Subject: Outdoor meter cabinet for three tenants

We wire small apartment and shop buildings. We need a wall-hung outdoor meter centre that splits one service among three tenants, each with a ring-type meter socket and a main breaker. We would take 3,000 a year.

The service is 120/240 V, single-phase, three-wire, 60 Hz, 400 A. Each tenant may draw 200 A continuously. The available fault current is 100 kA. The cabinet hangs in the rain and must meet Type 3R with its meters in, and be listed to UL 414 and UL 67.

Meters follow ANSI C12.7: four blades 19 x 2.4 mm, 73 mm apart both ways, and a socket rim 169 mm outside with a 152.4 mm bore. Fitters push a meter home with up to 445 N. Some meters take a neutral contact, so each position must be ready for one.

The space on the wall is 850 mm wide, 1,150 mm high and 260 mm deep, without meters. Two people lift it, so keep it under 60 kg with breakers.

Service cables are 1/0 AWG to 750 kcmil, and arrive from above or below; we only know which on site. Tenants' neutrals and the earth electrode conductor are 4 AWG to 300 kcmil, equipment earths 4 to 2/0 AWG. We need conduit entries for two of 2 to 4 in on top; two of 2 to 4 in, six of 1 to 2½ in and one of ½ to 1¼ in below; and four of 1 to 2 in behind.

The utility must be able to seal off every unmetered live part. Without tools a tenant should reach only the breaker handles, and must be able to padlock his own (6 mm shackle). When one meter position is opened for work, the other positions and the service side must stay shut and sealed.

The designer's answer:

**Cables set the height, meters the width**

Two things take up room here: 750 kcmil cable and ring-type meters. UL 67 asks for 356 mm between a lay-in lug and the wall its cable enters by. The cable may come from either end, so I need that twice, plus a lug block of 35 mm: 747 mm.

Three meters in a row look natural, but a column for one meter with its barriers is about 200 mm wide. Three of them beside a 314 mm cable section make 914 mm, and the limit is 850. With the cable section underneath instead, 747 mm of cable room, 229 mm of meters and a 167 mm breaker come to 1,143 mm of the allowed 1,150, with nothing left for barriers. So the meters go in one column at 228.6 mm pitch. The breakers stand to their left and the service cables to their right. The sections are 210, 201 and 314 mm wide. The right one takes two 117 mm knockouts at 171.5 mm pitch, which span 288.5 mm.

The three line lugs stand in a staircase, 90 mm apart sideways and 95 mm in height. Into a closed bore this stiff cable would have to be threaded endwise, and from below the lug's studs are in its way. I make the lug open to the front instead: slide out its cap, lay in the cable, slide the cap back. A 20 mm step lifts the seat, so that a cable from below passes 9.5 mm over the stud ends.

**What 220 kA does to the bars**

A 100 kA fault peaks at about 220 kA. Copper cross buses, 40 x 5 mm, lead from lugs A and B to two aluminium risers, 40 x 10 mm, behind the meters. The risers stand 120 mm apart and repel each other with 2·10⁻⁷ x 220,000² / 0.12 = 81 kN/m. With supports every 114 mm that is 9.2 kN at each.

Separate stand-off insulators would take that force 50 mm above the back: 460 N m on each foot, in 1.5 mm sheet. They lose. I use a yoke with two shut eyes, slid over both risers, so the force becomes a straight pull inside one piece. At the window in its middle, less the screw holes, the section is 21 x 22.5 mm, and 9,200 / 472 = 19 MPa. Forces at the corners of the current loop may raise the pull to 17 kN, or 36 MPa. The yokes are compression-moulded SMC, pressed flat so that the glass runs round the eyes.

One SMC base likewise carries all three line lugs and both cross buses, in grooves and between cheeks, on ten moulded-in M8 inserts.

Straps and sockets can't be built that stout. The two load straps of a tenant run 25 mm apart. I therefore buy plug-in breakers that limit the peak to 30 kA, which leaves 7.2 kN/m between those straps. The full 220 kA would give 54 times as much.

In normal duty the risers carry 1.0 A/mm², the cross buses 2.0, and the 20 x 3 mm waist of a jaw plate 3.3.

**Sockets**

Each base is glass-filled PBT. Copper jaw plates slide in under its clips, and each jaw of copper-chromium-zirconium has a stainless spring behind its leaves. A copper strap in each socket holds neutral ready for an optional fifth jaw. In plan it passes only 4.4 mm from the end of a load plate, so a moulded wall 14 mm high stands between them.

The base is screwed to two brackets of 3 mm steel. A 445 N push puts 222.5 N on each, 24 mm from the barrier. On a 43 mm wide bend that gives 5,340 / 64.5 = 83 MPa.

Everything ahead of the breaker stays live when a tenant switches off. The line jaws get red polycarbonate guards. The load straps run in a steel duct, closed but for small gaps and formed by the left barrier and the rail that carries the breakers. Its notches keep 13.8 mm from the nearest stab; my working rule is 12.7 mm to earthed metal.

**Opened one at a time, dry all together**

One long cover over the column would be simplest, but opening one position would then unseal three. Each meter gets its own cover. Its two screws are reached through the ring, so the sealed meter hides them, and no screw pierces the rain seams. The cover swings out at its foot and draws down from under the one above.

That leaves many seams. I let them leak and catch the water. Each meter cover has a trough along its top edge, behind the cover above. The troughs empty into two upright gutters behind the long seams, which drain through the bottom. The covers' flanges reach 14 mm back from the face, and the gutters' floor lies at 16 mm.

The breaker handles sit under hinged polycarbonate lids, each with a spring catch and a stainless padlock eye. The load, lower and pull covers each have a swing latch that passes through a hasp and takes a seal or padlock.

**Making 3,000 a year**

The box, barriers and large covers are 1.5 mm galvanised steel, punched or laser-cut, bent and powder coated. That volume doesn't justify dies for panels this large. Meter covers come to 9,000 a year and need a drawn neck, so they are pressed. Straps, jaw plates, jaws and small brackets come from dies. Cross buses are cut from flat bar, offset, then drilled, so that the holes stay true to the bends. Lugs are sawn from extrusions. Frames, lids, guards and socket bases are injection moulded, which asks for draft and for windows under hooks and barbs. Breakers, studs, screws, standard nuts and inserts are bought.

**Order of assembly**

Weld and coat the box. Fix the rear knockout plate, the ground bar and the lug base, then the neutral bus. On the bench, slide the risers through their yokes, bolt on cross buses A and B, and fit the set; then the lugs. Also on the bench, build both barriers with load straps, insulators, dividers and gutters into one stack, and screw it in. Tie the neutral wires while the column is open. Fit line straps, sockets, mounts and breakers. Bolt the hub plates over the top openings, close the filler and lower cover, then the two tall covers, and the meter covers last.

**Against the brief**

- Size: met, within 850 x 260 x 1,150 mm. 728 mm wide, 228 mm deep over the handles with the lids shut (an opening lid swings out to 318), and 1,024 mm high from the locked latches' tips to the hub bolts, or 1,038 with a latch hanging open.
- Mass under 60 kg: first estimate 44 kg, a fuller sum about 50 kg. To be weighed.
- Wall-hung: drawn, with a rail on three lag screws and two screws below; their hold is to be worked out.
- 400 A service, 200 A a tenant: sized by current density; temperature rise to be tested. Missed at the breakers: in an enclosure a standard 200 A one may carry only 0.8 x 200 = 160 A continuously. I must buy breakers listed for continuous duty at their full 200 A. These are fewer, may cost more and mostly have larger frames; whether one fits the mounts and rain covers, and still limits the peak to 30 kA, must be checked.
- 100 kA: calculated only, to be tested. It depends on these breakers, for faults beyond them, and on cables lashed 150 mm from the lugs. The cross buses may take a slight set at their offsets. I must work out how far before release, and support them there if clearance suffers.
- Meter fit to ANSI C12.7: met as drawn, for 19 x 2.4 mm blades at 73 mm, with a 169 mm rim and 152.4 mm bore. Neutral contact: met, a strap lies ready in each socket.
- 445 N push: not yet shown for the brackets. They see 83 MPa, or 126 if one side's jaws take the whole push, but DX51D has no guaranteed yield point. I must order them in S250GD, which has 250 MPa. The moulded base and the barriers' thin sheet are to be tested.
- Cable room: met, 373 mm above the highest lug and 387 mm below the lowest, against 356.
- Cable ranges: lugs sized for them; clamping to be tested.
- Conduit entries: met, two of 2 to 4 in above; two of 2 to 4, six of 1 to 2½ and one of ½ to 1¼ below; four of 1 to 2 behind.
- Sealing: met for unmetered parts. The small filler above the meters has one screw and no seal; only tenant wiring space lies behind it.
- Tenants' access: met. With only its latch, and that left unsealed, the lower cover would open by hand onto the tenants' wiring, so it has a screw too, as the tall covers have. Padlocks: met, with a 7.5 mm hole for the 6 mm shackle.
- One meter position opened alone: met for the covers, as the other meters' and the pull cover stay sealed. But the live risers lie bare behind each socket, and need an insulating shield, which isn't in the model yet. The three breakers, though, share one cover; I must split it, or ask the buyer whether it may stay.
- Type 3R, UL 414 and UL 67: to be tested.
- 3,000 a year: the processes are chosen for it.

The model below still shows breakers not specified for 200 A continuously, socket brackets in DX51D and risers without a shield. I won't release the cabinet until all three are changed.

design.py (build123d, millimetres) builds the pieces and their assembly, and ends with product, the parts list, where each made piece names the folder of its shop programs. Part 1 of 4:

FILE: design.py
"""Three-position outdoor meter centre: 120/240 V, 400 A bus, 200 A ring-type sockets, Type 3R.

Cabinet frame: x from the left side, y from the covers' face to the wall, z from the lower edge.
Pieces that face the viewer are built lying on their backs: X right, Y up, Z toward the viewer.
"""

from itertools import pairwise
from math import cos, radians, sin, tan

from build123d import *


MIDDLE, SIDES = [(0, 0)], (-1, 1)

# ---- Box
WIDTH, HEIGHT, DEPTH = 725, 993, 194
SHEET = 1.5  # 16 gauge; inside bend radii are one thickness
BEND = 2 * SHEET  # outside radius
WALL_Y = 200
BACK_Y = DEPTH - SHEET
BODY_TOP = HEIGHT - BEND
STEP, STEP_Y, STEP_ANGLE = 5, 16, 35  # the sides step in under the covers' flanges
FIXING_SPAN, FIXING_Z, FIXING_PAD, FIXING_HOLE = 654, 212, 16, 8  # wall screws
WELD_PADS, WELD_PAD_PITCH, WELD_PAD, WELD_PAD_Z = 7, 110, 10, 976  # carry the cap's hook flange
CLEAR = {4: 4.5, 5: 5.5, 6: 6.6, 8: 9, 10: 10.5}
COLLAR = 1.4  # height of extruded, tapped holes: 3.6 turns of M5, which bear 1.9 kN
PLAY = 0.5  # between sheet pieces that pass each other
BRACE_Z = (111, 880)  # tapped holes for optional cable braces, in line with the line lugs

# ---- Cap
CAP_FRONT, CAP_SKIRT, CAP_DRIP, CAP_HOOK = 5, 21.5, 10, 43
HUB_AT = [(x, 129) for x in (493, 636)]  # for 2 to 4 in conduit hubs
HUB_SEAT, HUB_SEAT_H, HUB_HOLE, HUB_SCREWS = 104, 3, 100, 102
HUB_SCREW_AT = [(x + i * HUB_SCREWS / 2, y + j * HUB_SCREWS / 2) for x, y in HUB_AT for i in SIDES for j in SIDES]
HUB_PLATE, HUB_PLATE_R, HUB_PLATE_H, HUB_PLATE_TOP, HUB_PLATE_SLOPE = 127, 16, 5.5, 110, 30
HUB_GASKET_BAND, HUB_GASKET_T, HUB_GASKET_SET = 5, 4, 2.7  # set: as squeezed under the plate's brim; it is drawn unsqueezed
HUB_CROWN_Z = HUB_GASKET_SET + HUB_PLATE_H
HUB_STRAP_L, HUB_STRAP_W, HUB_STRAP_T, HUB_STRAP_CROWN, HUB_STRAP_SPAN = 130, 20, 3, 34, 76
HUB_SQUARE, HUB_SEAL = 6.5, (8.4, 16, 1.6)  # hole for the carriage bolt's neck; nylon washer under its head
MARK, MARK_H, MARK_X, MARK_PITCH = 3, 0.3, 49, 95
MARK_AT = [(MARK_X + k * MARK_PITCH, y) for y, count in ((152, 4), (61, 2)) for k in range(count)]  # punch marks for more conduits
BAFFLE_H, CAP_LAP = 31, 20  # lap: of what is spot welded under the cap
COVER_STOP_L, COVER_STOP_H = 127, 24
RAIL_L, RAIL_H, RAIL_LIP, RAIL_SET, RAIL_ANGLE, RAIL_HOLE_PITCH, RAIL_HOLE_Z = 610, 40, 18, 4, 30, 203, -26
RAIL_HOLE, RAIL_HOLES = 7, [(k * RAIL_HOLE_PITCH, RAIL_HOLE_Z) for k in (-1, 0, 1)]  # for 1/4 in washer-head lag screws, whose heads are 4.8 high
POCKET_W, POCKET_L, POCKET_DEPTH, POCKET_DROP = 24, 38, 1.5, 8  # in the back: leave those heads 6, also while the box is lowered on the rail

# ---- Bottom and knockouts: UL 50 conduit holes
FLOOR_Z, FLOOR_RIM, FLOOR_FRONT, FLOOR_SIDE_Y, RIVET_ROOM = 4, 15, 20, (26, BACK_Y - 5), 8
DRAIN_GAP, DRAIN_Y = 2, 19.5  # round the gutters' lower ends
KNOCKOUT_SLIT, KNOCKOUT_START, SLUG_TIES, RING_TIES = 0.15, 1.2, (2, 4), (4, 2)  # one kerf wide, from a start hole; number and width of the ties
KO_SERVICE, KO_TENANT, KO_GROUND, KO_REAR = (117, 104, 91, 75, 62.5), (75, 62.5, 50, 43.5, 34.5), (43.5, 34.5, 28, 22), (62.5, 50, 43.5, 34.5)
KO_SERVICE_PITCH, KO_TENANT_PITCH = 171.5, 90.5
KO_SERVICE_AT = [(478 + k * KO_SERVICE_PITCH, 108) for k in range(2)]
KO_TENANT_AT = [(51 + i * KO_TENANT_PITCH, 143 - j * KO_TENANT_PITCH) for j, count in enumerate((4, 2)) for i in range(count)]
KO_GROUND_AT, DRAIN_AT, DRAIN = (564, 157.5), (96, 178), 7
KO_PLATE_X, KO_PLATE_Z, KO_PLATE_W, KO_PLATE_H, KO_PLATE_LAP = 124, 106, 224, 170, 16
KO_REAR_AT = [(-62, -35.7), (20.5, -35.7), (-20.5, 35.7), (62, 35.7)]
KO_PLATE_SCREWS = [(i * (KO_PLATE_W - KO_PLATE_LAP) / 2, j * (KO_PLATE_H - KO_PLATE_LAP) / 2) for j in SIDES for i in (-1, 0, 1)]

# ---- Meter column
SEAM_LEFT, SEAM_RIGHT, SEAM_GAP = 210, 411, 1.6
SEAMS = ((SEAM_LEFT, -1), (SEAM_RIGHT, 1))  # with the way out of the column
METER_X = (SEAM_LEFT + SEAM_RIGHT) / 2
METER_PITCH, METER_LOW, METER_SILL = 228.6, 314, 121  # sill: from a meter's centre down to its cover's edge
METER_Z = [METER_LOW + k * METER_PITCH for k in range(3)]
COLUMN_FOOT = METER_LOW - METER_SILL
COLUMN_HEAD = COLUMN_FOOT + len(METER_Z) * METER_PITCH

# ---- Barriers and gutters, measured from their seam
GUTTER_IN, GUTTER_OUT, GUTTER_Y, GUTTER_TOP, GUTTER_TOE, GUTTER_SHELF = 6.5, 14, 17.5, 969, 20, 10
COLUMN_HALF = (SEAM_RIGHT - SEAM_LEFT) / 2 - GUTTER_IN
BARRIER_FOOT, BARRIER_SCREW, BARRIER_HOLE, RIGHT_SCREW_Z = 30, 23, 7, (107, 222, 730, 858)
LEFT_STUD_Z, RIGHT_STUD_Z = (222, 858), (280, 590)  # earth studs through bare pads of the feet
SOLE_L, SOLE_Y = 24, 172  # the right barrier's tab on the bottom, clear of a 4 in locknut
TOE_RIVET, SOLE_RIVET = [((GUTTER_OUT - GUTTER_IN) / 2, y) for y in (GUTTER_Y + GUTTER_TOE / 2, SOLE_Y)]
END_RIM, END_FRONT, END_SCREW_Y, END_SCREW_H = 20, 4.5, (50, 150), 11.5
END_Z = (COLUMN_FOOT, COLUMN_HEAD + 12)
DIVIDER_Z = [END_Z[1] - k * METER_PITCH for k in (2, 1)]
DIVIDER_REAR, DIVIDER_RIM_END, DIVIDER_NOTCH, DIVIDER_SCREW_Y = 110, 62, 22, (30, 50)
END_SCREW_AT = [(y, z + END_SCREW_H) for y in END_SCREW_Y for z in END_Z]
DIVIDER_SCREW_AT = [(y, z + END_SCREW_H) for y in DIVIDER_SCREW_Y for z in DIVIDER_Z]
LEFT_BARRIER_Z = (COLUMN_FOOT - 1, END_Z[1] + END_RIM + 1)
BUS_WINDOW_Y, BUS_WINDOW_Z = 132, (315, 577)  # one window round all three buses
NEUTRAL_GAP = 3  # where the neutral bus passes under a barrier
TIE_Y, TIE_Z, TIE_L, TIE_W, TIE_H = 75, (330, 440, 570, 690), 20, 4, 3.5  # bridges for the neutral wires' ties
LOW_TIE = (135, 265)  # and a level one, which keeps the wires 80 below the risers
SUPPORT_T, SUPPORT_W, SUPPORT_REACH, SUPPORT_LEG, SUPPORT_LEG_W, SUPPORT_COLLAR = 3, 43, 32, 23, 70, 2
SUPPORT_HOLE, SUPPORT_HOLE_Z = 8, -15  # in the leg, for the welding jig's pin

# ---- Covers
COVER_INSET, COVER_FLANGE, COVER_TOP, COVER_HOLE = 2, 14, 988, 8
MIDDLE_W = SEAM_RIGHT - SEAM_LEFT - SEAM_GAP
TONGUE_W, TONGUE_L, TONGUE_SET, TONGUE_TAB, TONGUE_ROOT, TONGUE_ANGLE, LOWER_COVER_H = 185, 10, 1.7, 18, 186.2, 15, 190
TROUGH_W, TROUGH_SET, TROUGH_H, TROUGH_GAP = 195, 5, 10, 1.2  # along the top of a meter cover, behind the cover above
METER_HEAD = METER_PITCH - METER_SILL - TROUGH_GAP
TROUGH_NOTCH_Y, TROUGH_NOTCH_Z = 10.5, (-5, 11.5)  # where a trough crosses a gutter's inner wall; heights from the cover's head
LEG_W, LEG_AT, LEG_END = 10.5, 79, 93  # the meter covers' legs, from the meter's centre
RING_D, RING_BORE, RING_H = 169, 152.4, 11  # ANSI C12.7 ring-type socket rim
NECK_BORE, NECK_H = RING_BORE + 2 * SHEET + 0.2, 8.5  # the rim is a ring of its own, welded into the cover's neck
SQUARE, SQUARE_AT, SQUARE_H = 22, (81, 87), 0.8
BRACKET_W, BRACKET_L, BRACKET_LEG, BRACKET_SCREW = 19, 20, 13, 10.5
SIDE_SCREW_X = STEP + SHEET + BRACKET_SCREW
SCREW_LOW, SCREW_HIGH = 384, 885
LOAD_SCREWS = [(SIDE_SCREW_X, SCREW_LOW), (SIDE_SCREW_X, SCREW_HIGH), (SEAM_LEFT - GUTTER_OUT - BRACKET_SCREW, SCREW_HIGH)]
PULL_SCREWS = [(WIDTH - SIDE_SCREW_X, SCREW_LOW), (WIDTH - SIDE_SCREW_X, SCREW_HIGH)]
FILLER_SCREW = (SEAM_RIGHT - GUTTER_IN - BRACKET_SCREW, 924.5)
LOWER_SCREW = (FILLER_SCREW[0], 70)  # clear of the latch's swing
HANDLE_X, HANDLE_Z = (515.5, 634.5), HEIGHT / 2
HANDLE_L, HANDLE_W, HANDLE_T, HANDLE_H, HANDLE_GRIP, HANDLE_SPAN, HANDLE_SCREWS = 146, 19, 2.5, 28, 58, 102, 127
HANDLE_SCREW_AT = [(x, HANDLE_Z + j * HANDLE_SCREWS / 2) for x in HANDLE_X for j in SIDES]
CLIP_T, CLIP_W, CLIP_R, CLIP_END_R, CLIP_PRESS = 0.6, 10, 2, 4, 0.2  # the lower cover's bond clip
CLIP_HEEL, CLIP_KNEE, CLIP_TIP, CLIP_RISE, CLIP_REACH = -8, -11.5, -21, 2.5, 28.5
CLIP_FREE, CLIP_AT = 8, (-40, 26)  # degrees that its heel is bent further than it sits, for 9 N; its screw in the end barrier

# ---- Swing latches and hasps
LATCH_X, LATCH_Z = (135, 343, 608), 10.5
LATCH_BOSS, LATCH_ARM, LATCH_TONGUE, LATCH_EYE, LATCH_THUMB = 9, 32.5, 15.5, 9.5, 7
LATCH_TIP_ANGLE, LATCH_THROAT_ANGLE, LATCH_THUMB_TILT = 185.5, 167, 8
LATCH_THUMB_L, LATCH_THUMB_ANGLE, LATCH_SHOULDER, LATCH_BACK_ANGLE, LATCH_HOLE, LATCH_R = 21, 153.5, 2, 50, 5.3, 1
LATCH_HEEL = ((11.6, 168), (12, 185), (LATCH_BOSS, 225))  # radius and angle of the corners from throat to boss; the throat's edge stops on the hasp
SEAL_SLOT, SEAL_SLOT_ANGLE, SEAL_SLOT_TILT = (8, 2), 14, -12
LATCH_LOCKED, LATCH_OPEN = 29, -277.5
PIVOT_D, PIVOT_L, PIVOT_ROLL, WAVE_T = 5, SHEET + 0.7, 0.8, 0.5  # the rivet's shoulder leaves the wave washer its working height
HASP_OFFSET, HASP_W, HASP_T, HASP_OUT, HASP_IN, HASP_R, HASP_NOTCH = 32, 33, 2.5, 9, 20, 5, 36
HASP_SLOT_L, HASP_SLOT_W, HASP_SLOT_R = 22, 3, 0.7

# ---- All mouldings are drawn along Z
DRAFT, RIB_DRAFT, SHUT_OFF = 1, 0.5, 3  # degrees; the last in the windows under hooks and barbs
WALL, RIB, ROOT, CELL_R = 2.5, 1.8, 0.7, 1  # of the glass-filled insulators; radii at the roots and between ribs
SEAT_ROOT = 0.3  # radius beside the edge of a metal piece
LAND, FIT = 0.5, 0.2  # at the tip of a barb; play beside a metal piece

# ---- Rain covers: heights Y from the meter's centre line, Z from the load cover's face
BREAKER_X = 169.5
RAIN_WALL, RAIN_DRAFT, RAIN_EDGE, RAIN_ROOT, FRAME_EDGE = 2, 3, 1.2, 0.5, 0.8
FRAME_W, FRAME_TOP, FRAME_KNEE, FRAME_FOOT, FRAME_FOOT_W, FRAME_H = 64, 2, -86, -104, 46, 7
FRAME_DECK = FRAME_H - RAIN_WALL
LID_W, LID_TOP, LID_KNEE, LID_FOOT, LID_FOOT_W, LID_H = 58, -1.5, -89, -106, 44, 23
LID_BROW, LID_CHIN, LID_TAB_H = -69.5, -91, 11.5
HINGE_Y, HINGE_Z, HINGE_BAR, HINGE_PLAY, LID_OPEN = 7, 4.5, 4, 0.15, 130.5
KNUCKLE_SPAN, KNUCKLE_W, KNUCKLE_FOOT, KNUCKLE_PLAY = 37, 12, 0.5, 0.3
CHEEK_T, CHEEK_H, CHEEK_SLOPE = 2.4, 21.5, 37
KNUCKLE_X, KNUCKLE_R = (-KNUCKLE_SPAN / 2, KNUCKLE_SPAN / 2), HINGE_BAR / 2 + HINGE_PLAY + RAIN_WALL
TOGGLE_Y, FRAME_WINDOW = -42, (45, 52)  # middle of the breaker's nose, and the frame's window round it
CUTOUT_W, CUTOUT_H, RIM_W, RIM_L, RIM_R, RIM_H, RIM_T = 47, 62, 51, 73, 2, 3.5, 1.5
GASKET_W, GASKET_L, GASKET_R, GASKET_BAND, GASKET_T = 53.5, 69.5, 4, 5.5, 3  # on its middle line, round the cut-out
SEAL_RIB, SEAL_SQUEEZE = 1.5, 1.1
APRON_W, APRON_FOOT, APRON_HOLE = 28, -100, 8  # the gasket's apron fits round the padlock eye, and shuts its slot in the cover
BARB_PLAY = 0.3  # under the barbs of snaps and catch, and beside the snaps
SNAP_T, SNAP_W, SNAP_L, SNAP_BARB, SNAP_WINDOW, SNAP_Z = 1.1, 9, 4.5, 0.8, (10.4, 2.4), -SHEET - BARB_PLAY
SNAP_ROOT_T, SNAP_TIP_T = 1.8, 0.8
LOCATOR_PITCH, LOCATOR_L, LOCATOR_Z, LOCATOR_PLAY = 8, 4.3, -3, 0.15  # stiff ribs against the cut-out's upper and lower edge
CATCH_W, CATCH_T, CATCH_TIP, CATCH_BARB_W, CATCH_BARB = 25, 1.3, (-113, 18.5), 10, 1.3
CATCH_RAMP, CATCH_KNEE, CATCH_WINDOW, CATCH_TIP_BACK = (2.4, 3.4), 1.2, 4, (-114, 17.4)
CATCH_Y, CATCH_Z, CATCH_BEND = LID_FOOT - 0.5, LID_TAB_H + BARB_PLAY, 7
EYE_Y, EYE_W, EYE_H, EYE_R, EYE_HOLE, EYE_HOLE_Z = -95, 18, 24, 4, 7.5, 17
EYE_RIVET_Y, EYE_FOOT = -84, 8
FRAME_SLOT, LID_SLOT, LID_SLOT_Y = (19, 2.5), (21, 5), -96  # round the eye

# ---- Socket: X and Y from the meter's centre, Z from the face of the base
SEAT_Y = 33
JAW_SPAN, BLADE_W, JAW_GAP = 73, 19, 2.2  # ANSI C12.7 socket for meter blades 19 x 2.4
JAW_AT = JAW_SPAN / 2
JAW_T, JAW_H, JAW_LEAF, JAW_HOLE, GUIDE_W, GUIDE_H, GUIDE_AT = 1.5, 28, 13, 5.2, 7, 25.5, 12.1
JAW_HALF = JAW_GAP / 2 + 4 * JAW_T
JAW_NUT, JAW_NUT_H, JAW_NUT_R, JAW_NUT_CONE = 2 * (JAW_HALF - JAW_T - FIT), 4, 0.5, 35  # fills the jaw's width
PEG, PEG_H, PEG_Y = 4, 1.2, JAW_AT - BLADE_W / 2  # half-shear on a plate that keeps its jaw square
SPRING_T, SPRING_W, SPRING_R, SPRING_BACK, SPRING_Z, SPRING_LEAN, SPRING_PRESS = 0.8, 16, 4.4, 1.6, 10.5, 14.5, 0.3  # room for blades that reach 34 behind the rim
SPRING_FREE, JAW_SHUT = 2, 0.3  # degrees that each leg is bent further than it sits; how far that draws in each tip of an empty jaw
SPRING_TIP = JAW_GAP / 2 + JAW_T - SPRING_PRESS
SPRING_LEG = (SPRING_BACK / 2 + (SPRING_R - SPRING_T) * cos(radians(SPRING_LEAN)) - SPRING_TIP) / sin(radians(SPRING_LEAN))
GUARD_W, GUARD_L, GUARD_H, GUARD_R, GUARD_EDGE, GUARD_WALL = 21, 24, 13, 4, 3, 1.6
FUNNEL, FUNNEL_Z, FUNNEL_ANGLE = (7.5, 26), -3, 30  # the guard's mouth takes a blade from 2.5 aside
GUARD_BARB_Z, GUARD_BARB_W, GUARD_BARB_L, GUARD_BARB, GUARD_WINDOW = -2.1, 1.8, 4.2, 0.4, (11, 2.2)
GUARD_RIB, GUARD_RIB_X, GUARD_RIB_Y, GUARD_RIB_L = (2.2, 1.2), JAW_HALF + 1.5, 4, 8
BAR = 3  # jaw plates and straps
BAR_CORNER = BAR / 2
PLATE_W, PLATE_WAIST, PLATE_R = 26, 20, 1.2
HORN_Y, HORN_KEY, HORN_KEY_Y = 60.5, 7, 51.5  # M4 and window for an optional bypass horn
LINE_PLATE_Y, LINE_WAIST_Y, LINE_STUD_Y = (22, 88.5), (26, 54), 75
LOAD_PLATE_Y, LOAD_WAIST_Y, LOAD_STUD_Y = (-67, -8.5), (-49, -20), -16.5
BASE_HALF, BASE_TOP, BASE_FOOT, BASE_END_HALF, BASE_SIDE, BASE_DEPTH, BASE_ARM = 80, 48.5, -58, 66, 22, 8, 92
BASE_SCREW_X, BASE_SCREW_Y, BASE_HOLE, BASE_RIB, BASE_RIB_X = 70, 12.7, 7.5, 1.5, 14
SLEEVE = (5.8, 7.58, BASE_DEPTH)  # steel, pressed into those holes, so that the screws clamp metal only: bore, outside, length
LEG_SCREWS, SOCKET_SCREWS = [[(i * BASE_SCREW_X, j * BASE_SCREW_Y) for i in SIDES] for j in (1, -1)]
BASE_SCREWS = LEG_SCREWS + SOCKET_SCREWS
SCREW_PAD, BEAD_W, BEAD_H, BEAD_END = 58, 1.2, 1, 77  # a bead runs round each pair of screws
SEAT_W = 11  # under the cross strap's end
CHANNEL_W, CHANNEL_H, CHANNEL_WALL, CHANNEL_FLOOR, CHANNEL_END = 16, 8, 2, 3.5, 56  # seats for an optional fifth jaw
CHANNEL_R, CHANNEL_CORNER, SHIELD_H = 0.5, 0.8, 14  # its wall rises as a shield beside each load plate
SHIELDS, CHANNEL_MOUTH = ((-55.5, -BASE_RIB_X), (BASE_RIB_X, SCREW_PAD)), 62  # these leave 15 of air round their ends
REAR_WALL_Y = -5.5  # behind the base, between the channel and the load straps
BAY_L, BAY_W, LINK_CLIP_L, LINK_CLIP_LAP, LINK_CLIP_PITCH = 34, 2, 9, 1.2, 17  # the channel widens at the cross strap's clips
STOP_W, STOP_L, STOP_WALL = 22, 9.5, 1.7
FIFTH_POCKET, FIFTH_POCKET_AT, FIFTH_HEAD, FIFTH_HEAD_H, JAW_WASHER_SEAT = 9, 48, 9.5, 1, 11.5
FIFTH_POCKETS = [(-FIFTH_POCKET_AT, 0), (0, -FIFTH_POCKET_AT)]
PANEL_W, PANEL_Y, PANEL_DEPTH = 38, (14.5, 34.5), 0.4  # sunk for the rating
WINDOW_GAP = 0.6  # round a lug or a strap, in the window under it
KEEPER_L, KEEPER_Y, KEEPER_LAP, KEEPER_T = 6.5, (41.5, 31, -33.5, -43.5), 1.5, 2
LINK_W, LINK_T, LINK_START, LINK_END, LINK_NOTCH_L, LINK_NOTCH = 10.5, 2, -6.5, 91.5, 28, 1.2  # neutral cross strap
LINK_SCREW, LINK_HOLE, LINK_BOSS, LINK_PILOT, LINK_TERMINAL = 72, 3.8, 8, 2.8, 85
RING_TERMINAL_T = 0.8

# ---- Buses, straps, supports and lugs
BUS_W, BUS_T, BUS_STAND, BUS_HOLE, BUS_KNEE = 40, 5, 20, 7, 23
STUD, LINE_STUD = 6, 10  # self-clinching, each in a hole of its own size
CONICAL = {5: (5.3, 11, 1.2), 6: (6.4, 14, 1.5), 8: (8.4, 18, 2), 10: (10.5, 23, 2.5)}  # DIN 6796 spring washers: bore, outside, thickness; drawn flat
WASHER_T = {d: sizes[2] for d, sizes in CONICAL.items()}
BUS_Y = BACK_Y - BUS_STAND  # rear face
BUS_N_Z, BUS_PITCH = 340, 95  # 370 or more from each lug to cap and floor; UL 67 asks 356 for 750 kcmil in lay-in lugs
BUS_B_Z, BUS_A_Z = BUS_N_Z + BUS_PITCH, BUS_N_Z + 2 * BUS_PITCH
LUG_A_X, LUG_B_X, LUG_N_X = 477, 567, 657
LINE_LUG_AT = [(LUG_A_X, BUS_A_Z), (LUG_B_X, BUS_B_Z), (LUG_N_X, BUS_N_Z)]
PHASE_LUG_AT = LINE_LUG_AT[:2]
SADDLE_X, BUS_SCREW_BACK = METER_X, 41  # under the middle of bus A; from a lug to the screw beside it
BUS_SCREW_AT = [(SADDLE_X, BUS_A_Z), *[(x - BUS_SCREW_BACK, z) for x, z in ((LUG_A_X, BUS_A_Z), (LUG_A_X, BUS_B_Z), (LUG_B_X, BUS_B_Z))]]
NEUTRAL_START, NEUTRAL_RISE, BOND_X, NEUTRAL_TAP_X, NEUTRAL_TAP_Z, NEUTRAL_TAP_PITCH = 27, 601, (122, 270, 433, 583), 350, -10, 12
NEUTRAL_TAPS = [(NEUTRAL_TAP_X + k * NEUTRAL_TAP_PITCH, NEUTRAL_TAP_Z) for k in (-1, 0, 1)]  # M4, one for each socket's wire
NEUTRAL_LUG_X = (42, 70, 98, (LUG_A_X + LUG_B_X) / 2)  # three tenants, and the earth electrode between two service cables
DIMPLE, DIMPLE_H = 14, 2  # in the back, behind the heads of these lugs' studs
RISER_W, RISER_T, RISER_R, RISER_AT, RISER_STAND, TAP_AT, TAP_END, LAP_STUDS = 40, 10, 4, 60, 45, 65, 13, 20  # the line straps are bolted on at the taps
RISER_Y = BACK_Y - RISER_STAND - RISER_T  # front face
TAP_Z = [z + LINE_STUD_Y for z in METER_Z]
# At 100 kA, 220 kA peak, the risers repel with 81 kN/m: 10 kN in a support's eye, and 17 kN with the loop's corners; 140 MPa in a riser
YOKE_L, YOKE_H, YOKE_T, YOKE_R, YOKE_WINDOW, YOKE_DROP = 185, 32, 28, 12, (68, 11), 27.5  # drop: from a tap to the support under it
YOKE_LEG_AT, YOKE_LEG, YOKE_SOLE = 21, 11, RISER_STAND + RISER_T / 2
YOKE_SCREWS = [(i * YOKE_LEG_AT, YOKE_T / 4) for i in SIDES]
RISER_SUPPORT_Z = [TAP_Z[0] - YOKE_DROP + k * METER_PITCH / 2 for k in range(5)]
LINE_STRAP_W, LINE_STRAP_LEG = 25, 49
LOAD_STRAP_W, LOAD_STRAP_LEG, LOAD_STRAP_Y = 22, 20, (83, 108)
LOAD_PAD_EDGE, LOAD_PAD_Z = 9, -18  # from this depth on, a load strap is cut back to clear the wall behind the socket's channel
POLE, STAB_TIP_Y = 25.4, 56  # plug-in breaker stabs, 1 in apart
POLES = (-POLE / 2, POLE / 2)
STAB_NOTCH, STAB_NOTCH_W, STAB_NOTCH_R = 4, 3.2, 1  # the mount's floor slides into it, and takes the breaker's push and pull
PASS_Y = sum(LOAD_STRAP_Y) / 2 + BAR / 2  # window in the left barrier
PASS_STRAPS = [(y + BAR / 2 - PASS_Y, 0) for y in LOAD_STRAP_Y]
PASS_L, PASS_H, PASS_LAP, PASS_SCREW, PASS_EAR, PASS_R, PASS_SLEEVE, PASS_PLAY = 58, 50, 3.5, 33, 7, 2, 9, 0.3
LINE_LUG_W, LINE_LUG_L, LINE_LUG_TOE, LINE_LUG_BLOCK, LINE_LUG_H, LINE_LUG_TANG = 50, 100, 12, 35, 93, 10
LINE_LUG_STUDS, LINE_LUG_STEP = 25.4, 20
LINE_LUG_BORE, LINE_LUG_BORE_Z, LINE_LUG_SCREW, LINE_LUG_SCREW_L = 27, 48, 24, 50  # UL 486: 1/0 AWG to 750 kcmil
LINE_LUG_FAR = LINE_LUG_L - LINE_LUG_TOE
LINE_LUG_SCREW_Y = LINE_LUG_FAR - LINE_LUG_BLOCK / 2
LINE_LUG_BOLTS = [(i * 15.5, 43) for i in SIDES]
LUG_CAP_W, LUG_CAP_T, LUG_CAP_Z, LUG_CAP_SLOT = 35, 14, 86, (36, 14.5)  # z: its top, under the lug's lips
# The same fault parts the service cables, lashed 150 from the lugs, with 8 kN on a lug
DECK_HALF, DECK_H, DECK_T, DECK_WALL, DECK_CHEEK = 32, BUS_STAND + BUS_T + LINE_LUG_STEP, 5, 6, 5
DECK_R, DECK_NOOK_R, DECK_CELL_R, DECK_BOSS = 3, 11, 1.5, 22
SEAT_START, SEAT_TOP, SEAT_RIB_PITCH, SADDLE_ARM = (397, 412), 44, 15, 8
DECK_EAR, DECK_EAR_T, DECK_EAR_OUT = 24, 10, 10
KEY_AT, KEY_D, KEY_H, KEY_LEDGE = (24, -52), 11, 16, 15  # from the middle of a phase lug's studs
INSERT_D, INSERT_L, INSERT_THREAD, INSERT_BOSS = 12, 16, 14.5, 24  # blind, M8
LUG_W, LUG_L, LUG_BLOCK, LUG_H, LUG_TANG, LUG_END = 25, 46, 24, 40, 6, 10
LUG_BORE, LUG_BORE_Z, LUG_SCREW, LUG_HOLE = 17, 15.5, 16, 6.4  # UL 486: 4 AWG to 300 kcmil
LUG_FAR = LUG_L - LUG_END
LUG_RIB_W, LUG_RIB_H = 6, 4
LUG_SCREW_Y = LUG_FAR - LUG_BLOCK / 2
LUG_CORNER, LUG_MOUTH = 0.8, 1  # radius of the extrusions, lead-in for the cables
GROUND_X, GROUND_Z, GROUND_L, GROUND_W, GROUND_H, GROUND_TANG, GROUND_TOE = 372, 150, 60, 18, 28, BUS_T, 26
GROUND_BORE, GROUND_BORE_Z, GROUND_SCREW, GROUND_PITCH = 11, 12, 10, 19  # UL 486: 4 to 2/0 AWG
GROUND_WAYS = [k * GROUND_PITCH for k in (-1, 0, 1)]
GROUND_STUDS = [(GROUND_W, -GROUND_PITCH / 2), (GROUND_W, GROUND_PITCH / 2)]

# ---- Breakers and their mounts: Y from the meter's centre line, Z from the breaker's back
MOUNT_Y, MOUNT_W, MOUNT_TOP, MOUNT_FOOT, MOUNT_H, MOUNT_SCREW_Y = 68, 56, 83, -96, 9, (44, -52)
MOUNT_WING = 68  # covers the load straps as far as the barrier
MOUNT_RIBS, MOUNT_WELL, FIN_L, FIN_H, FIN_BACK = (70, 57, 28, 6, -39, -66, -80), 12.5, 45, 14, 6
HOOK_W, HOOK_Z, HOOK_REACH, HOOK_BEAD, HOOK_WINDOW_W, HOOK_WINDOW_L = 14, 6.5, 4, 2, 11, 6
HOOK_BOX_W, HOOK_BOX_L, HOOK_PLAY, STAB_ROOM, STAB_LEAD_IN = 15, 6.8, 0.3, 0.8, 10
HOOK_Y = MOUNT_FOOT + WALL + HOOK_BEAD + HOOK_PLAY
RACK_WEB, RACK_FOOT, RACK_SCREW, RACK_NOTCH, RACK_LIP, RACK_SCREW_Z = -33, -52, -43, -28, 14, (255, 590, 820)  # breaker rail, from BREAKER_X
RACK_EDGE = METER_X - COLUMN_HALF - SHEET - BREAKER_X
RACK_Z = (METER_Z[0] - 72, METER_Z[-1] + 64)
BREAKER_W, BREAKER_Y, BREAKER_H, NOSE_W, NOSE_L, NOSE_H, NOSE_R = 50, (-87, 80), 62, 43, 50, 74, 2
BREAKER_SHOULDER, BREAKER_SEAM, BREAKER_SEAM_X = 3, 0.6, (-22, 0, 22)  # two shells and two side covers
BREAKER_RIVET, BREAKER_RIVET_HEAD, BREAKER_RIVET_AT = 3, (6, 1), [(-78, 10), (-78, 52), (7, 52), (45, 52), (73, 6)]
VENT_W, VENT_H, VENT_DEPTH, VENT_Z = 10, 2, 6, (22, 27, 32, 37)  # of the arc chutes
BREAKER_FOOT_W, BREAKER_FOOT_DROP, FIN_SLOT, SWING_ROOM = 8, 0.5, (4, 16), 8
STAB_CLIP_Z, STAB_CLIP_T, STAB_CLIP_R = (1, 17), 1.5, 1
TERMINAL_W, TERMINAL_L, TERMINAL_Z, TERMINAL_BORE_Z = 21, 20, (12, 46), 24
TERMINAL_AT = [(-8, y) for y in (28, 62)]  # the tenant's cables come in from the left, where they have 143 to bend in
TERMINAL_SCREW_Z, TERMINAL_ROOM = 55, 1
TOGGLE_Z, TOGGLE_L, TOGGLE_W, TOGGLE_T, TOGGLE_R, TOGGLE_HUB, TOGGLE_THROW = 62, 23, 28, 8, 1.5, 9, 40
TOGGLE_GROOVE, TOGGLE_GROOVE_Z = 1, (18, 20)

# ---- Fasteners
PAN_HEAD = {3.5: (7, 2.4), 4: (8, 3.1), 5: (9.5, 3.7)}  # across and high, by the thread
CAP_HEAD, BUTTON_HEAD = (8.5, 5, 0.5), (14, 4.4, 3.7)  # ISO 4762 M5 and ISO 7380 M8: across, high, and the edge's radius
HEX_SOCKET = {5: (4, 2.7), 8: (5, 2.6)}  # across the flats and deep, by the thread
NUT = {6: (10, 5.2), 10: (16, 8.4)}  # ISO 4032: across the flats, and high
LOCK_COLLAR = (9.4, 8, 1.8)  # ISO 7040 M6: across its foot and its top, and high
CARRIAGE_HEAD, CARRIAGE_NECK = (16, 3.5), 4  # DIN 603 M6
WELD_NUT, WELD_NUT_PILOT, WELD_NUT_HOLE = (11, 5), (7.9, 0.9), 8
TRUSS_D, TRUSS_H, TRUSS_RIM, TRUSS_CROSS, TRUSS_SLOT, TRUSS_SQUARE = 14.5, 3.8, 0.7, 6.5, (1.5, 2), (3.3, 3)  # the drives: wide and deep
WASHER_HEAD, WASHER_HEAD_HEX, WASHER_HEAD_SLOT = (10.5, 0.8), (8, 4), (1.3, 1.8)
STUD_HEAD, STUD_NECK = {6: (11.4, 1.5), 10: (16, 2.3)}, {6: (6.1, 2.5), 10: (10.1, 4.5)}  # of the clinch studs in copper
COVER_RIVET, COVER_RIVET_HOLE, EYE_RIVET_HEAD = 4, 4.2, (7, 2.4)  # of the latches and the padlock eyes
RIVET_D, RIVET_HOLE, RIVET_FLOAT = 4.8, 5, 6  # blind rivet; the wider hole, under its head, takes up the weldments' scatter
RIVET_HEAD, RIVET_BULB = [(1.5, 0), (1.5, 1.5), (3.2, 1.3), (5, 0.7), (5, 0)], [(3.3, 0), (3.5, -2), (2.6, -4.8), (0, -4.8)]  # radius and height


# ---------------------------------------------------------------- Features
UP = (Align.CENTER, Align.CENTER, Align.MIN)
DOWN = (Align.CENTER, Align.CENTER, Align.MAX)
CUT = Mode.SUBTRACT


def polar(radius, angle):
    return radius * cos(radians(angle)), radius * sin(radians(angle))


def bent(*points, t=SHEET, r=None):
    """Section of bent sheet: one face follows the points, the metal lies to their left."""
    r = r or t
    near = [Vector(p) for p in points]
    ways = [(b - a).normalized() for a, b in pairwise(near)]
    lefts = [Vector(-w.Y, w.X) for w in ways]
    far = [p + (a + b) * (t / (1 + a.dot(b))) for p, a, b in zip(near, [lefts[0], *lefts], [*lefts, lefts[-1]])]
    with BuildSketch() as section:
        Polygon(*near, *reversed(far), align=None)
        for k, (a, b) in enumerate(pairwise(ways), 1):
            outer, inner = (near[k], far[k]) if a.cross(b).Z > 0 else (far[k], near[k])
            fillet(section.vertices().sort_by_distance(outer)[0], r + t)
            fillet(section.vertices().sort_by_distance(inner)[0], r)
    return section.sketch


def field(x0, x1, y0, y1, r=0):
    """A rectangle by its edges."""
    with BuildSketch() as shape:
        with Locations(((x0 + x1) / 2, (y0 + y1) / 2)):
            Rectangle(abs(x1 - x0), abs(y1 - y0))
        if r:
            fillet(shape.vertices(), r)
    return shape.sketch


def pads(spots, w, h, r=0):
    """Rectangles about their middles."""
    with BuildSketch() as shape:
        with Locations(*spots):
            Rectangle(w, h)
        if r:
            fillet(shape.vertices(), r)
    return shape.sketch


def band(spots, w, h, r, width):
    """Closed strips whose middle lines are rounded rectangles."""
    with BuildSketch() as shape:
        with Locations(*spots):
            RectangleRounded(w + width, h + width, r + width / 2)
            RectangleRounded(w - width, h - width, r - width / 2, mode=CUT)
    return shape.sketch


def discs(spots, d):
    with BuildSketch() as shape:
        with Locations(*spots):
            Circle(d / 2)
    return shape.sketch


def outline(*points):
    """A polygon that faces +Z whichever way its points run."""
    area = sum(a[0] * b[1] - b[0] * a[1] for a, b in pairwise([*points, points[0]]))
    with BuildSketch() as shape:
        Polygon(*(points if area > 0 else reversed(points)), align=None)
    return shape.sketch


def along_x(sketch, x0, x1, mode=Mode.ADD):
    """Extrudes a sketch drawn in (y, z)."""
    extrude(Plane.YZ.offset(x0) * sketch, amount=x1 - x0, dir=(1, 0, 0), mode=mode)


def along_y(sketch, y0, y1, mode=Mode.ADD):
    """Extrudes a sketch drawn in (x, z)."""
    extrude(Plane.XZ.offset(-y0) * sketch, amount=y1 - y0, dir=(0, 1, 0), mode=mode)


def along_z(sketch, z0, z1, mode=Mode.ADD, draft=0):
    """Extrudes a sketch drawn in (x, y); with draft it narrows from z0 to z1."""
    faces = [face if z1 > z0 else -face for face in (Plane.XY.offset(z0) * sketch).faces()]
    extrude(faces, amount=abs(z1 - z0), taper=draft, mode=mode)


def tapered(sketch, z0, z1, draft=DRAFT, r=0, root=0):
    """A moulded boss, or the room of a pocket: it narrows from its root fillet at z0 to z1, where its edge is rounded."""
    start = Plane.XY.offset(z0)
    with BuildPart() as form:
        extrude(start * sketch, amount=abs(z1 - z0), taper=draft)
        if r:
            fillet(form.edges().group_by(Axis.Z)[-1], r)
        if root:
            along_z(pads(MIDDLE, WIDTH, WIDTH), z0 - root, z0)
            fillet(form.edges().group_by(Axis.Z)[2].filter_by(lambda edge: edge.length < WIDTH / 2), root)
            split(bisect_by=start)
        if z1 < z0:
            mirror(about=start, mode=Mode.REPLACE)
    return form.part


def web(section, x, thickness, parting=0, draft=RIB_DRAFT):
    """A moulded web about x whose section is drawn in (y, z); it thins up and down from the parting."""
    box = section.bounding_box()
    side = [(thickness / 2 - abs(z - parting) * tan(radians(draft)), z) for z in (min(box.min.Y, parting) - 1, parting, max(box.max.Y, parting) + 1)]
    with BuildPart() as form:
        along_x(section, x - thickness, x + thickness)
        along_y(outline(*[(x + half, z) for half, z in side], *[(x - half, z) for half, z in reversed(side)]), box.min.X - 1, box.max.X + 1, Mode.INTERSECT)
    return form.part


def lean(height, draft=SHUT_OFF):
    return height * tan(radians(draft))


def round_ends(strip, t, radius):
    """Rounds the corners at both ends of a bent strip."""
    fillet(strip.edges().filter_by(GeomType.LINE).filter_by(lambda edge: abs(edge.length - t) < 1e-4), radius)


def collars(along, spots, d, face, far, height=COLLAR):
    """Extruded, tapped holes: the screw enters at face, the collar stands on the far side of the sheet."""
    end = far + (height if far > face else -height)
    along(discs(spots, d + abs(far - face)), far, end)
    along(discs(spots, d), face, end, CUT)


def emboss(plane, top, height):
    """Raises flat tops with 45 degree walls out of the sheet's face that lies in plane."""
    for face in top.faces():
        foot = Face(face.outer_wire().offset_2d(height))
        for drop, mode in ((0, Mode.ADD), (SHEET, CUT)):
            loft([plane.offset(-drop) * foot, plane.offset(height - drop) * face], ruled=True, mode=mode)


def knockouts(spots, diameters):
    """Concentric knockouts in a sheet that lies on z = 0, slit through but for their ties. The middle slug twists out on two; each ring has four, between those of the next."""
    for k, d in enumerate(reversed(diameters)):
        count, tie = RING_TIES if k else SLUG_TIES
        with BuildSketch() as slits:
            with Locations(*spots):
                Circle(d / 2)
                Circle(d / 2 - KNOCKOUT_SLIT, mode=CUT)
                with PolarLocations(d / 2, count, 45 * k):
                    Rectangle(tie, tie, mode=CUT)
                with PolarLocations((d - KNOCKOUT_SLIT) / 2, count, 45 * k + 180 / count):
                    Circle(KNOCKOUT_START / 2)
        along_z(slits.sketch, 0, SHEET, CUT)


# ---------------------------------------------------------------- Box
def make_body():
    step_end = STEP_Y + STEP / tan(radians(STEP_ANGLE))
    side = [(0, DEPTH), (0, step_end), (STEP, STEP_Y), (STEP, SHEET)]
    outside = Plane((WIDTH, DEPTH, 0), x_dir=(-1, 0, 0), z_dir=(0, 1, 0))
    with BuildPart() as body:
        along_z(bent(*[(WIDTH - x, y) for x, y in reversed(side)], *side), 0, BODY_TOP)
        emboss(outside, discs(FIXING_AT, FIXING_PAD), WALL_Y - DEPTH)
        emboss(outside, discs(WELD_PAD_AT, WELD_PAD), WALL_Y - SHEET - DEPTH)
        emboss(outside, discs([(WIDTH - x, z) for x, z in DIMPLE_AT], DIMPLE), DIMPLE_H)
        emboss(Plane.XZ.offset(-BACK_Y), pads(POCKET_AT, POCKET_W, POCKET_L, BEND), POCKET_DEPTH)
        along_y(discs(FIXING_AT, FIXING_HOLE), BACK_Y, WALL_Y, CUT)
        along_y(pads([(KO_PLATE_X, KO_PLATE_Z)], KO_PLATE_W - 2 * KO_PLATE_LAP, KO_PLATE_H - 2 * KO_PLATE_LAP), BACK_Y, DEPTH, CUT)
        collars(along_y, BACK_SCREW_AT, 5, BACK_Y, DEPTH)
        along_y(discs(BOND_STUD_AT + BARRIER_STUD_AT + DECK_STUD_AT, STUD), BACK_Y, DEPTH, CUT)
    return body.part


def make_cap():
    """Top face on z = 0."""
    lip = SHEET - CAP_SKIRT
    front, rear = BEND - CAP_FRONT, WALL_Y - BEND
    with BuildPart() as cap:
        along_x(bent((WALL_Y, -CAP_HOOK), (WALL_Y, 0), (-CAP_FRONT, 0), (-CAP_FRONT, lip), (-CAP_FRONT - CAP_DRIP, lip)), -SHEET, WIDTH + SHEET)
        along_y(pads([(0, -SHEET), (WIDTH, -SHEET)], BEND, BEND), -CAP_FRONT, WALL_Y, CUT)  # corner reliefs
        along_y(bent((WIDTH + SHEET, -CAP_SKIRT), (WIDTH + SHEET, 0), (-SHEET, 0), (-SHEET, -CAP_SKIRT)), front, rear)
        emboss(Plane.XY, discs(HUB_AT, HUB_SEAT), HUB_SEAT_H)
        along_z(discs(HUB_AT, HUB_HOLE), 0, HUB_SEAT_H, CUT)
        collars(along_z, HUB_SCREW_AT, 6, 0, -SHEET)
        along_z(discs(MARK_AT, MARK), 0, MARK_H)
        along_z(discs(MARK_AT, MARK), -SHEET, MARK_H - SHEET, CUT)
    return cap.part


def make_cap_baffle():
    """Closes the pull section above the right barrier, which has to pass under the cap's lip"""
    with BuildPart() as baffle:
        along_y(bent((0, -BAFFLE_H), (0, 0), (-CAP_LAP, 0)), BEND, BACK_Y - SHEET)
    return baffle.part


def make_cover_stop():
    """Backs the top edge of the pull cover, so that it can't be pushed in"""
    with BuildPart() as stop:
        along_x(bent((CAP_LAP, 0), (0, 0), (0, -COVER_STOP_H)), -COVER_STOP_L / 2, COVER_STOP_L / 2)
    return stop.part


def make_bottom():
    """Underside on z = 0."""
    edge = STEP + SHEET + PLAY
    with BuildPart() as bottom:
        along_x(bent((SHEET, FLOOR_FRONT), (SHEET, 0), (BACK_Y, 0), (BACK_Y, FLOOR_RIM)), edge, WIDTH - edge)
        along_y(bent((SHEET, FLOOR_RIM), (SHEET, 0), (WIDTH - SHEET, 0), (WIDTH - SHEET, FLOOR_RIM)), *FLOOR_SIDE_Y)
        for seam, out in SEAMS:  # the gutters drain through these notches
            along_z(field(seam - out * (GUTTER_IN + DRAIN_GAP), seam + out * (GUTTER_OUT + DRAIN_GAP), -BEND, DRAIN_Y, BEND), 0, FLOOR_FRONT, CUT)
        along_y(pads([(x, 0) for x in LATCH_X], RIVET_ROOM, 2 * (LATCH_Z - FLOOR_Z) + RIVET_ROOM), 0, 2 * BEND, CUT)  # for the latch rivets' tails
        along_z(discs([DRAIN_AT], DRAIN), 0, SHEET, CUT)
        along_z(discs(TOE_RIVET_AT, RIVET_HOLE), 0, SHEET, CUT)
        along_z(discs(SOLE_RIVET_AT, RIVET_FLOAT), 0, SHEET, CUT)
        knockouts(KO_SERVICE_AT, KO_SERVICE)
        knockouts(KO_TENANT_AT, KO_TENANT)
        knockouts([KO_GROUND_AT], KO_GROUND)
    return bottom.part


def make_knockout_plate():
    with BuildPart() as plate:
        along_z(pads(MIDDLE, KO_PLATE_W, KO_PLATE_H, BEND), 0, SHEET)
        along_z(discs(KO_PLATE_SCREWS, CLEAR[5]), 0, SHEET, CUT)
        knockouts(KO_REAR_AT, KO_REAR)
    return plate.part


def make_hasp():
    with BuildPart() as hasp:
        along_z(field(-HASP_W / 2, HASP_W / 2, -HASP_OUT, HASP_IN, HASP_R), 0, HASP_T)
        along_z(pads([(0, -SHEET / 2)], HASP_SLOT_L, HASP_SLOT_W, HASP_SLOT_R), 0, HASP_T, CUT)
    return hasp.part


def make_cover_bracket():
    """The screw's axis is Z, the welded leg lies toward +X."""
    with BuildPart() as bracket:
        along_y(bent((BRACKET_SCREW, -BRACKET_LEG), (BRACKET_SCREW, 0), (BRACKET_SCREW - BRACKET_L, 0)), -BRACKET_W / 2, BRACKET_W / 2)
        Hole(WELD_NUT_HOLE / 2)
    return bracket.part


def make_hanging_rail():
    """The wall is y = 0; the edge of the cap's hook flange rests on the ramp at z = 0."""
    slope = tan(radians(RAIL_ANGLE))
    with BuildPart() as rail:
        along_x(bent((0, -RAIL_H), (0, -SHEET / slope), (-RAIL_SET, (RAIL_SET - SHEET) / slope), (-RAIL_SET, RAIL_LIP - BEND)), -RAIL_L / 2, RAIL_L / 2)
        along_y(discs(RAIL_HOLES, RAIL_HOLE), -SHEET, 0, CUT)
    return rail.part


def hub_pan(brim, corner):
    spread = HUB_PLATE_H * tan(radians(HUB_PLATE_SLOPE))
    thinner = SHEET * tan(radians(45 - HUB_PLATE_SLOPE / 2))
    with BuildPart() as plate:
        for z, inset, crown, root, mode in ((SHEET, 0, 3 * SHEET, BEND, Mode.ADD), (0, thinner, BEND, 3 * SHEET, CUT)):
            foot = HUB_PLATE_TOP + 2 * (spread - inset)
            with BuildPart(mode=mode) as pan:
                along_z(pads(MIDDLE, brim, brim, corner), z - SHEET, z)
                along_z(pads(MIDDLE, foot, foot, HUB_PLATE_R - (HUB_PLATE - foot) / 2), z, z + HUB_PLATE_H, draft=HUB_PLATE_SLOPE)
                fillet(pan.faces().sort_by(Axis.Z)[-1].edges(), crown)
                fillet(pan.faces().filter_by(Plane.XY).sort_by(Axis.Z)[1].inner_wires()[0].edges(), root)
    return plate.part


def make_hub_plate():
    """Shows only the smooth head of its bolt. With the nut slackened, inside the sealed pull section, it tilts out with its strap on the bolt."""
    with BuildPart() as plate:
        add(hub_pan(HUB_PLATE, HUB_PLATE_R))
        along_z(pads(MIDDLE, HUB_SQUARE, HUB_SQUARE), HUB_PLATE_H, HUB_PLATE_H + SHEET, CUT)
    return plate.part


def make_hub_gasket():
    """Self-adhesive closed-cell EPDM under the plate's brim: keeps rain from the opening and the hub's screw holes"""
    middle = HUB_PLATE - HUB_GASKET_BAND
    with BuildPart() as gasket:
        along_z(band(MIDDLE, middle, middle, HUB_PLATE_R - HUB_GASKET_BAND / 2, HUB_GASKET_BAND), 0, HUB_GASKET_T)
    return gasket.part


def make_hub_strap():
    """Its ends bear under the cap; its crown stops the hub plate when the gasket is squeezed by a third"""
    half = [(HUB_STRAP_CROWN / 2, HUB_CROWN_Z + SHEET), (HUB_STRAP_SPAN / 2, 0), (HUB_STRAP_L / 2, 0)]
    with BuildPart() as strap:
        along_y(bent(*[(-x, z) for x, z in reversed(half)], *half, t=HUB_STRAP_T), -HUB_STRAP_W / 2, HUB_STRAP_W / 2)
        along_z(pads(MIDDLE, HUB_SQUARE, HUB_SQUARE), 0, half[0][1] + HUB_STRAP_T, CUT)
    return strap.part


# ---------------------------------------------------------------- Barriers: the seam is x = 0
def barrier_section():
    return bent((BARRIER_FOOT, BACK_Y), (-GUTTER_IN, BACK_Y), (-GUTTER_IN, GUTTER_Y), (GUTTER_OUT, GUTTER_Y))

def barrier_holes(levels):
    along_y(discs([(BARRIER_SCREW, z) for z in levels], BARRIER_HOLE), BACK_Y - SHEET, BACK_Y, CUT)
    along_x(discs(END_SCREW_AT + DIVIDER_SCREW_AT, CLEAR[5]), -GUTTER_IN, SHEET - GUTTER_IN, CUT)


def tie_bridge(x, middle):
    """Section of a bridge that rises from the face at x."""
    half = [(x, TIE_L / 2), (x - TIE_H, TIE_L / 2 - TIE_H)]
    return outline(*[(u, middle - v) for u, v in half], *[(u, middle + v) for u, v in reversed(half)])


def neutral_notch():
    return field(BACK_Y - BUS_T - NEUTRAL_GAP, BACK_Y, BUS_N_Z - BUS_W / 2 - NEUTRAL_GAP, BUS_N_Z + BUS_W / 2 + NEUTRAL_GAP)


def make_right_barrier():
    """Shuts off the pull section. Its sole is riveted to the bottom, which it stiffens between the conduits."""
    floor = FLOOR_Z + SHEET
    with BuildPart() as barrier:
        along_z(barrier_section(), floor + BEND, GUTTER_TOP)
        along_y(bent((-GUTTER_IN, floor + 2 * BEND), (-GUTTER_IN, floor), (GUTTER_OUT, floor)), SOLE_Y - SOLE_L / 2, SOLE_Y + SOLE_L / 2)
        along_z(discs([SOLE_RIVET], RIVET_HOLE), floor, floor + SHEET, CUT)
        barrier_holes(RIGHT_SCREW_Z + RIGHT_STUD_Z)
        along_x(field(BUS_WINDOW_Y, BACK_Y, *BUS_WINDOW_Z), -GUTTER_IN, BARRIER_FOOT, CUT)
        along_x(field(FLOOR_SIDE_Y[1], BACK_Y, 0, FLOOR_Z + FLOOR_FRONT + 2 * PLAY), -GUTTER_IN, BARRIER_FOOT, CUT)  # clears the bottom's rims
        for x, mode in ((-GUTTER_IN, Mode.ADD), (SHEET - GUTTER_IN, CUT)):
            along_z(tie_bridge(x, LOW_TIE[0]), LOW_TIE[1] - TIE_W / 2, LOW_TIE[1] + TIE_W / 2, mode)
            for z in TIE_Z:
                along_y(tie_bridge(x, z), TIE_Y - TIE_W / 2, TIE_Y + TIE_W / 2, mode)
    return barrier.part


def make_left_barrier():
    """Short, so that tenant cables cross above and below the meters."""
    passes = [(PASS_Y, z + LOAD_STUD_Y) for z in METER_Z]
    with BuildPart() as barrier:
        along_z(barrier_section(), *LEFT_BARRIER_Z)
        barrier_holes(LEFT_STUD_Z)
        along_x(neutral_notch(), -GUTTER_IN, BARRIER_FOOT, CUT)
        along_x(pads(passes, PASS_L, PASS_H), -GUTTER_IN, SHEET - GUTTER_IN, CUT)
        collars(along_x, [(y, z + j * PASS_SCREW) for y, z in passes for j in SIDES], 5, -GUTTER_IN, SHEET - GUTTER_IN)
        mirror(about=Plane.YZ, mode=Mode.REPLACE)
    return barrier.part


def make_right_gutter():
    """Its toe is riveted under the bottom, and its two shelves carry the front edge, on which the covers stand"""
    foot, sole = FLOOR_Z + BEND, FLOOR_Z - SHEET
    with BuildPart() as gutter:
        along_z(bent((GUTTER_OUT, SHEET), (GUTTER_OUT, GUTTER_Y), (-GUTTER_IN, GUTTER_Y), (-GUTTER_IN, SHEET)), foot, GUTTER_TOP)
        along_x(bent((GUTTER_Y - SHEET, foot), (GUTTER_Y - SHEET, sole), (GUTTER_Y + GUTTER_TOE, sole)), BEND - GUTTER_IN, GUTTER_OUT - BEND)
        along_y(bent((GUTTER_OUT - SHEET, foot), (GUTTER_OUT - SHEET, sole), (GUTTER_OUT + GUTTER_SHELF, sole)), SHEET, GUTTER_Y - BEND)
        along_y(bent((-GUTTER_IN - GUTTER_SHELF, sole), (SHEET - GUTTER_IN, sole), (SHEET - GUTTER_IN, foot)), SHEET, GUTTER_Y - BEND)
        along_z(discs([TOE_RIVET], RIVET_FLOAT), sole, FLOOR_Z, CUT)
        for z in METER_Z:
            along_x(field(0, TROUGH_NOTCH_Y, *[z + METER_HEAD + end for end in TROUGH_NOTCH_Z]), -GUTTER_IN, SHEET - GUTTER_IN, CUT)
    return gutter.part


def make_left_gutter():
    with BuildPart() as gutter:
        mirror(make_right_gutter(), about=Plane.YZ)
    return gutter.part


def partition(rear, screws):
    """A tray across the meter column, with tapped collars in its side rims."""
    half, relief = COLUMN_HALF, BEND + 1
    along_x(bent((END_FRONT, END_RIM), (END_FRONT, 0), (rear, 0)), relief - half, half - relief)
    along_y(bent((-half, END_RIM), (-half, 0), (half, 0), (half, END_RIM)), END_FRONT + relief, rear)
    for i in SIDES:
        collars(along_x, [(y, END_SCREW_H) for y in screws], 5, i * half, i * (half - SHEET))


def make_end_barrier():
    with BuildPart() as barrier:
        partition(BACK_Y - PLAY, END_SCREW_Y)
        collars(along_z, [CLIP_AT], 5, 0, SHEET)  # the bond clip's; a screw shuts it in the upper barrier
    return barrier.part


def make_socket_divider():
    """Parts two tenants' sockets. It ends short of the risers, and the neutral wires pass in a notch."""
    with BuildPart() as divider:
        partition(DIVIDER_RIM_END, DIVIDER_SCREW_Y)
        along_z(field(DIVIDER_NOTCH - COLUMN_HALF, COLUMN_HALF - DIVIDER_NOTCH, DIVIDER_RIM_END, DIVIDER_REAR), 0, SHEET)
    return divider.part


def make_socket_support():
    """The welded leg lies on x = 0, the socket on z = 0."""
    with BuildPart() as support:
        along_y(bent((0, -SUPPORT_LEG), (0, 0), (-SUPPORT_REACH, 0), t=SUPPORT_T), -SUPPORT_W / 2, SUPPORT_W / 2)
        along_x(field(-SUPPORT_LEG_W / 2, SUPPORT_LEG_W / 2, -SUPPORT_LEG, -3 * SUPPORT_T, SUPPORT_T), -SUPPORT_T, 0)  # spreads a meter's push over the barrier
        along_x(discs([(0, SUPPORT_HOLE_Z)], SUPPORT_HOLE), -SUPPORT_T, 0, CUT)
        collars(along_z, [(x - COLUMN_HALF, y) for x, y in BASE_SCREWS if x > 0], 5, 0, -SUPPORT_T, SUPPORT_COLLAR)
    return support.part
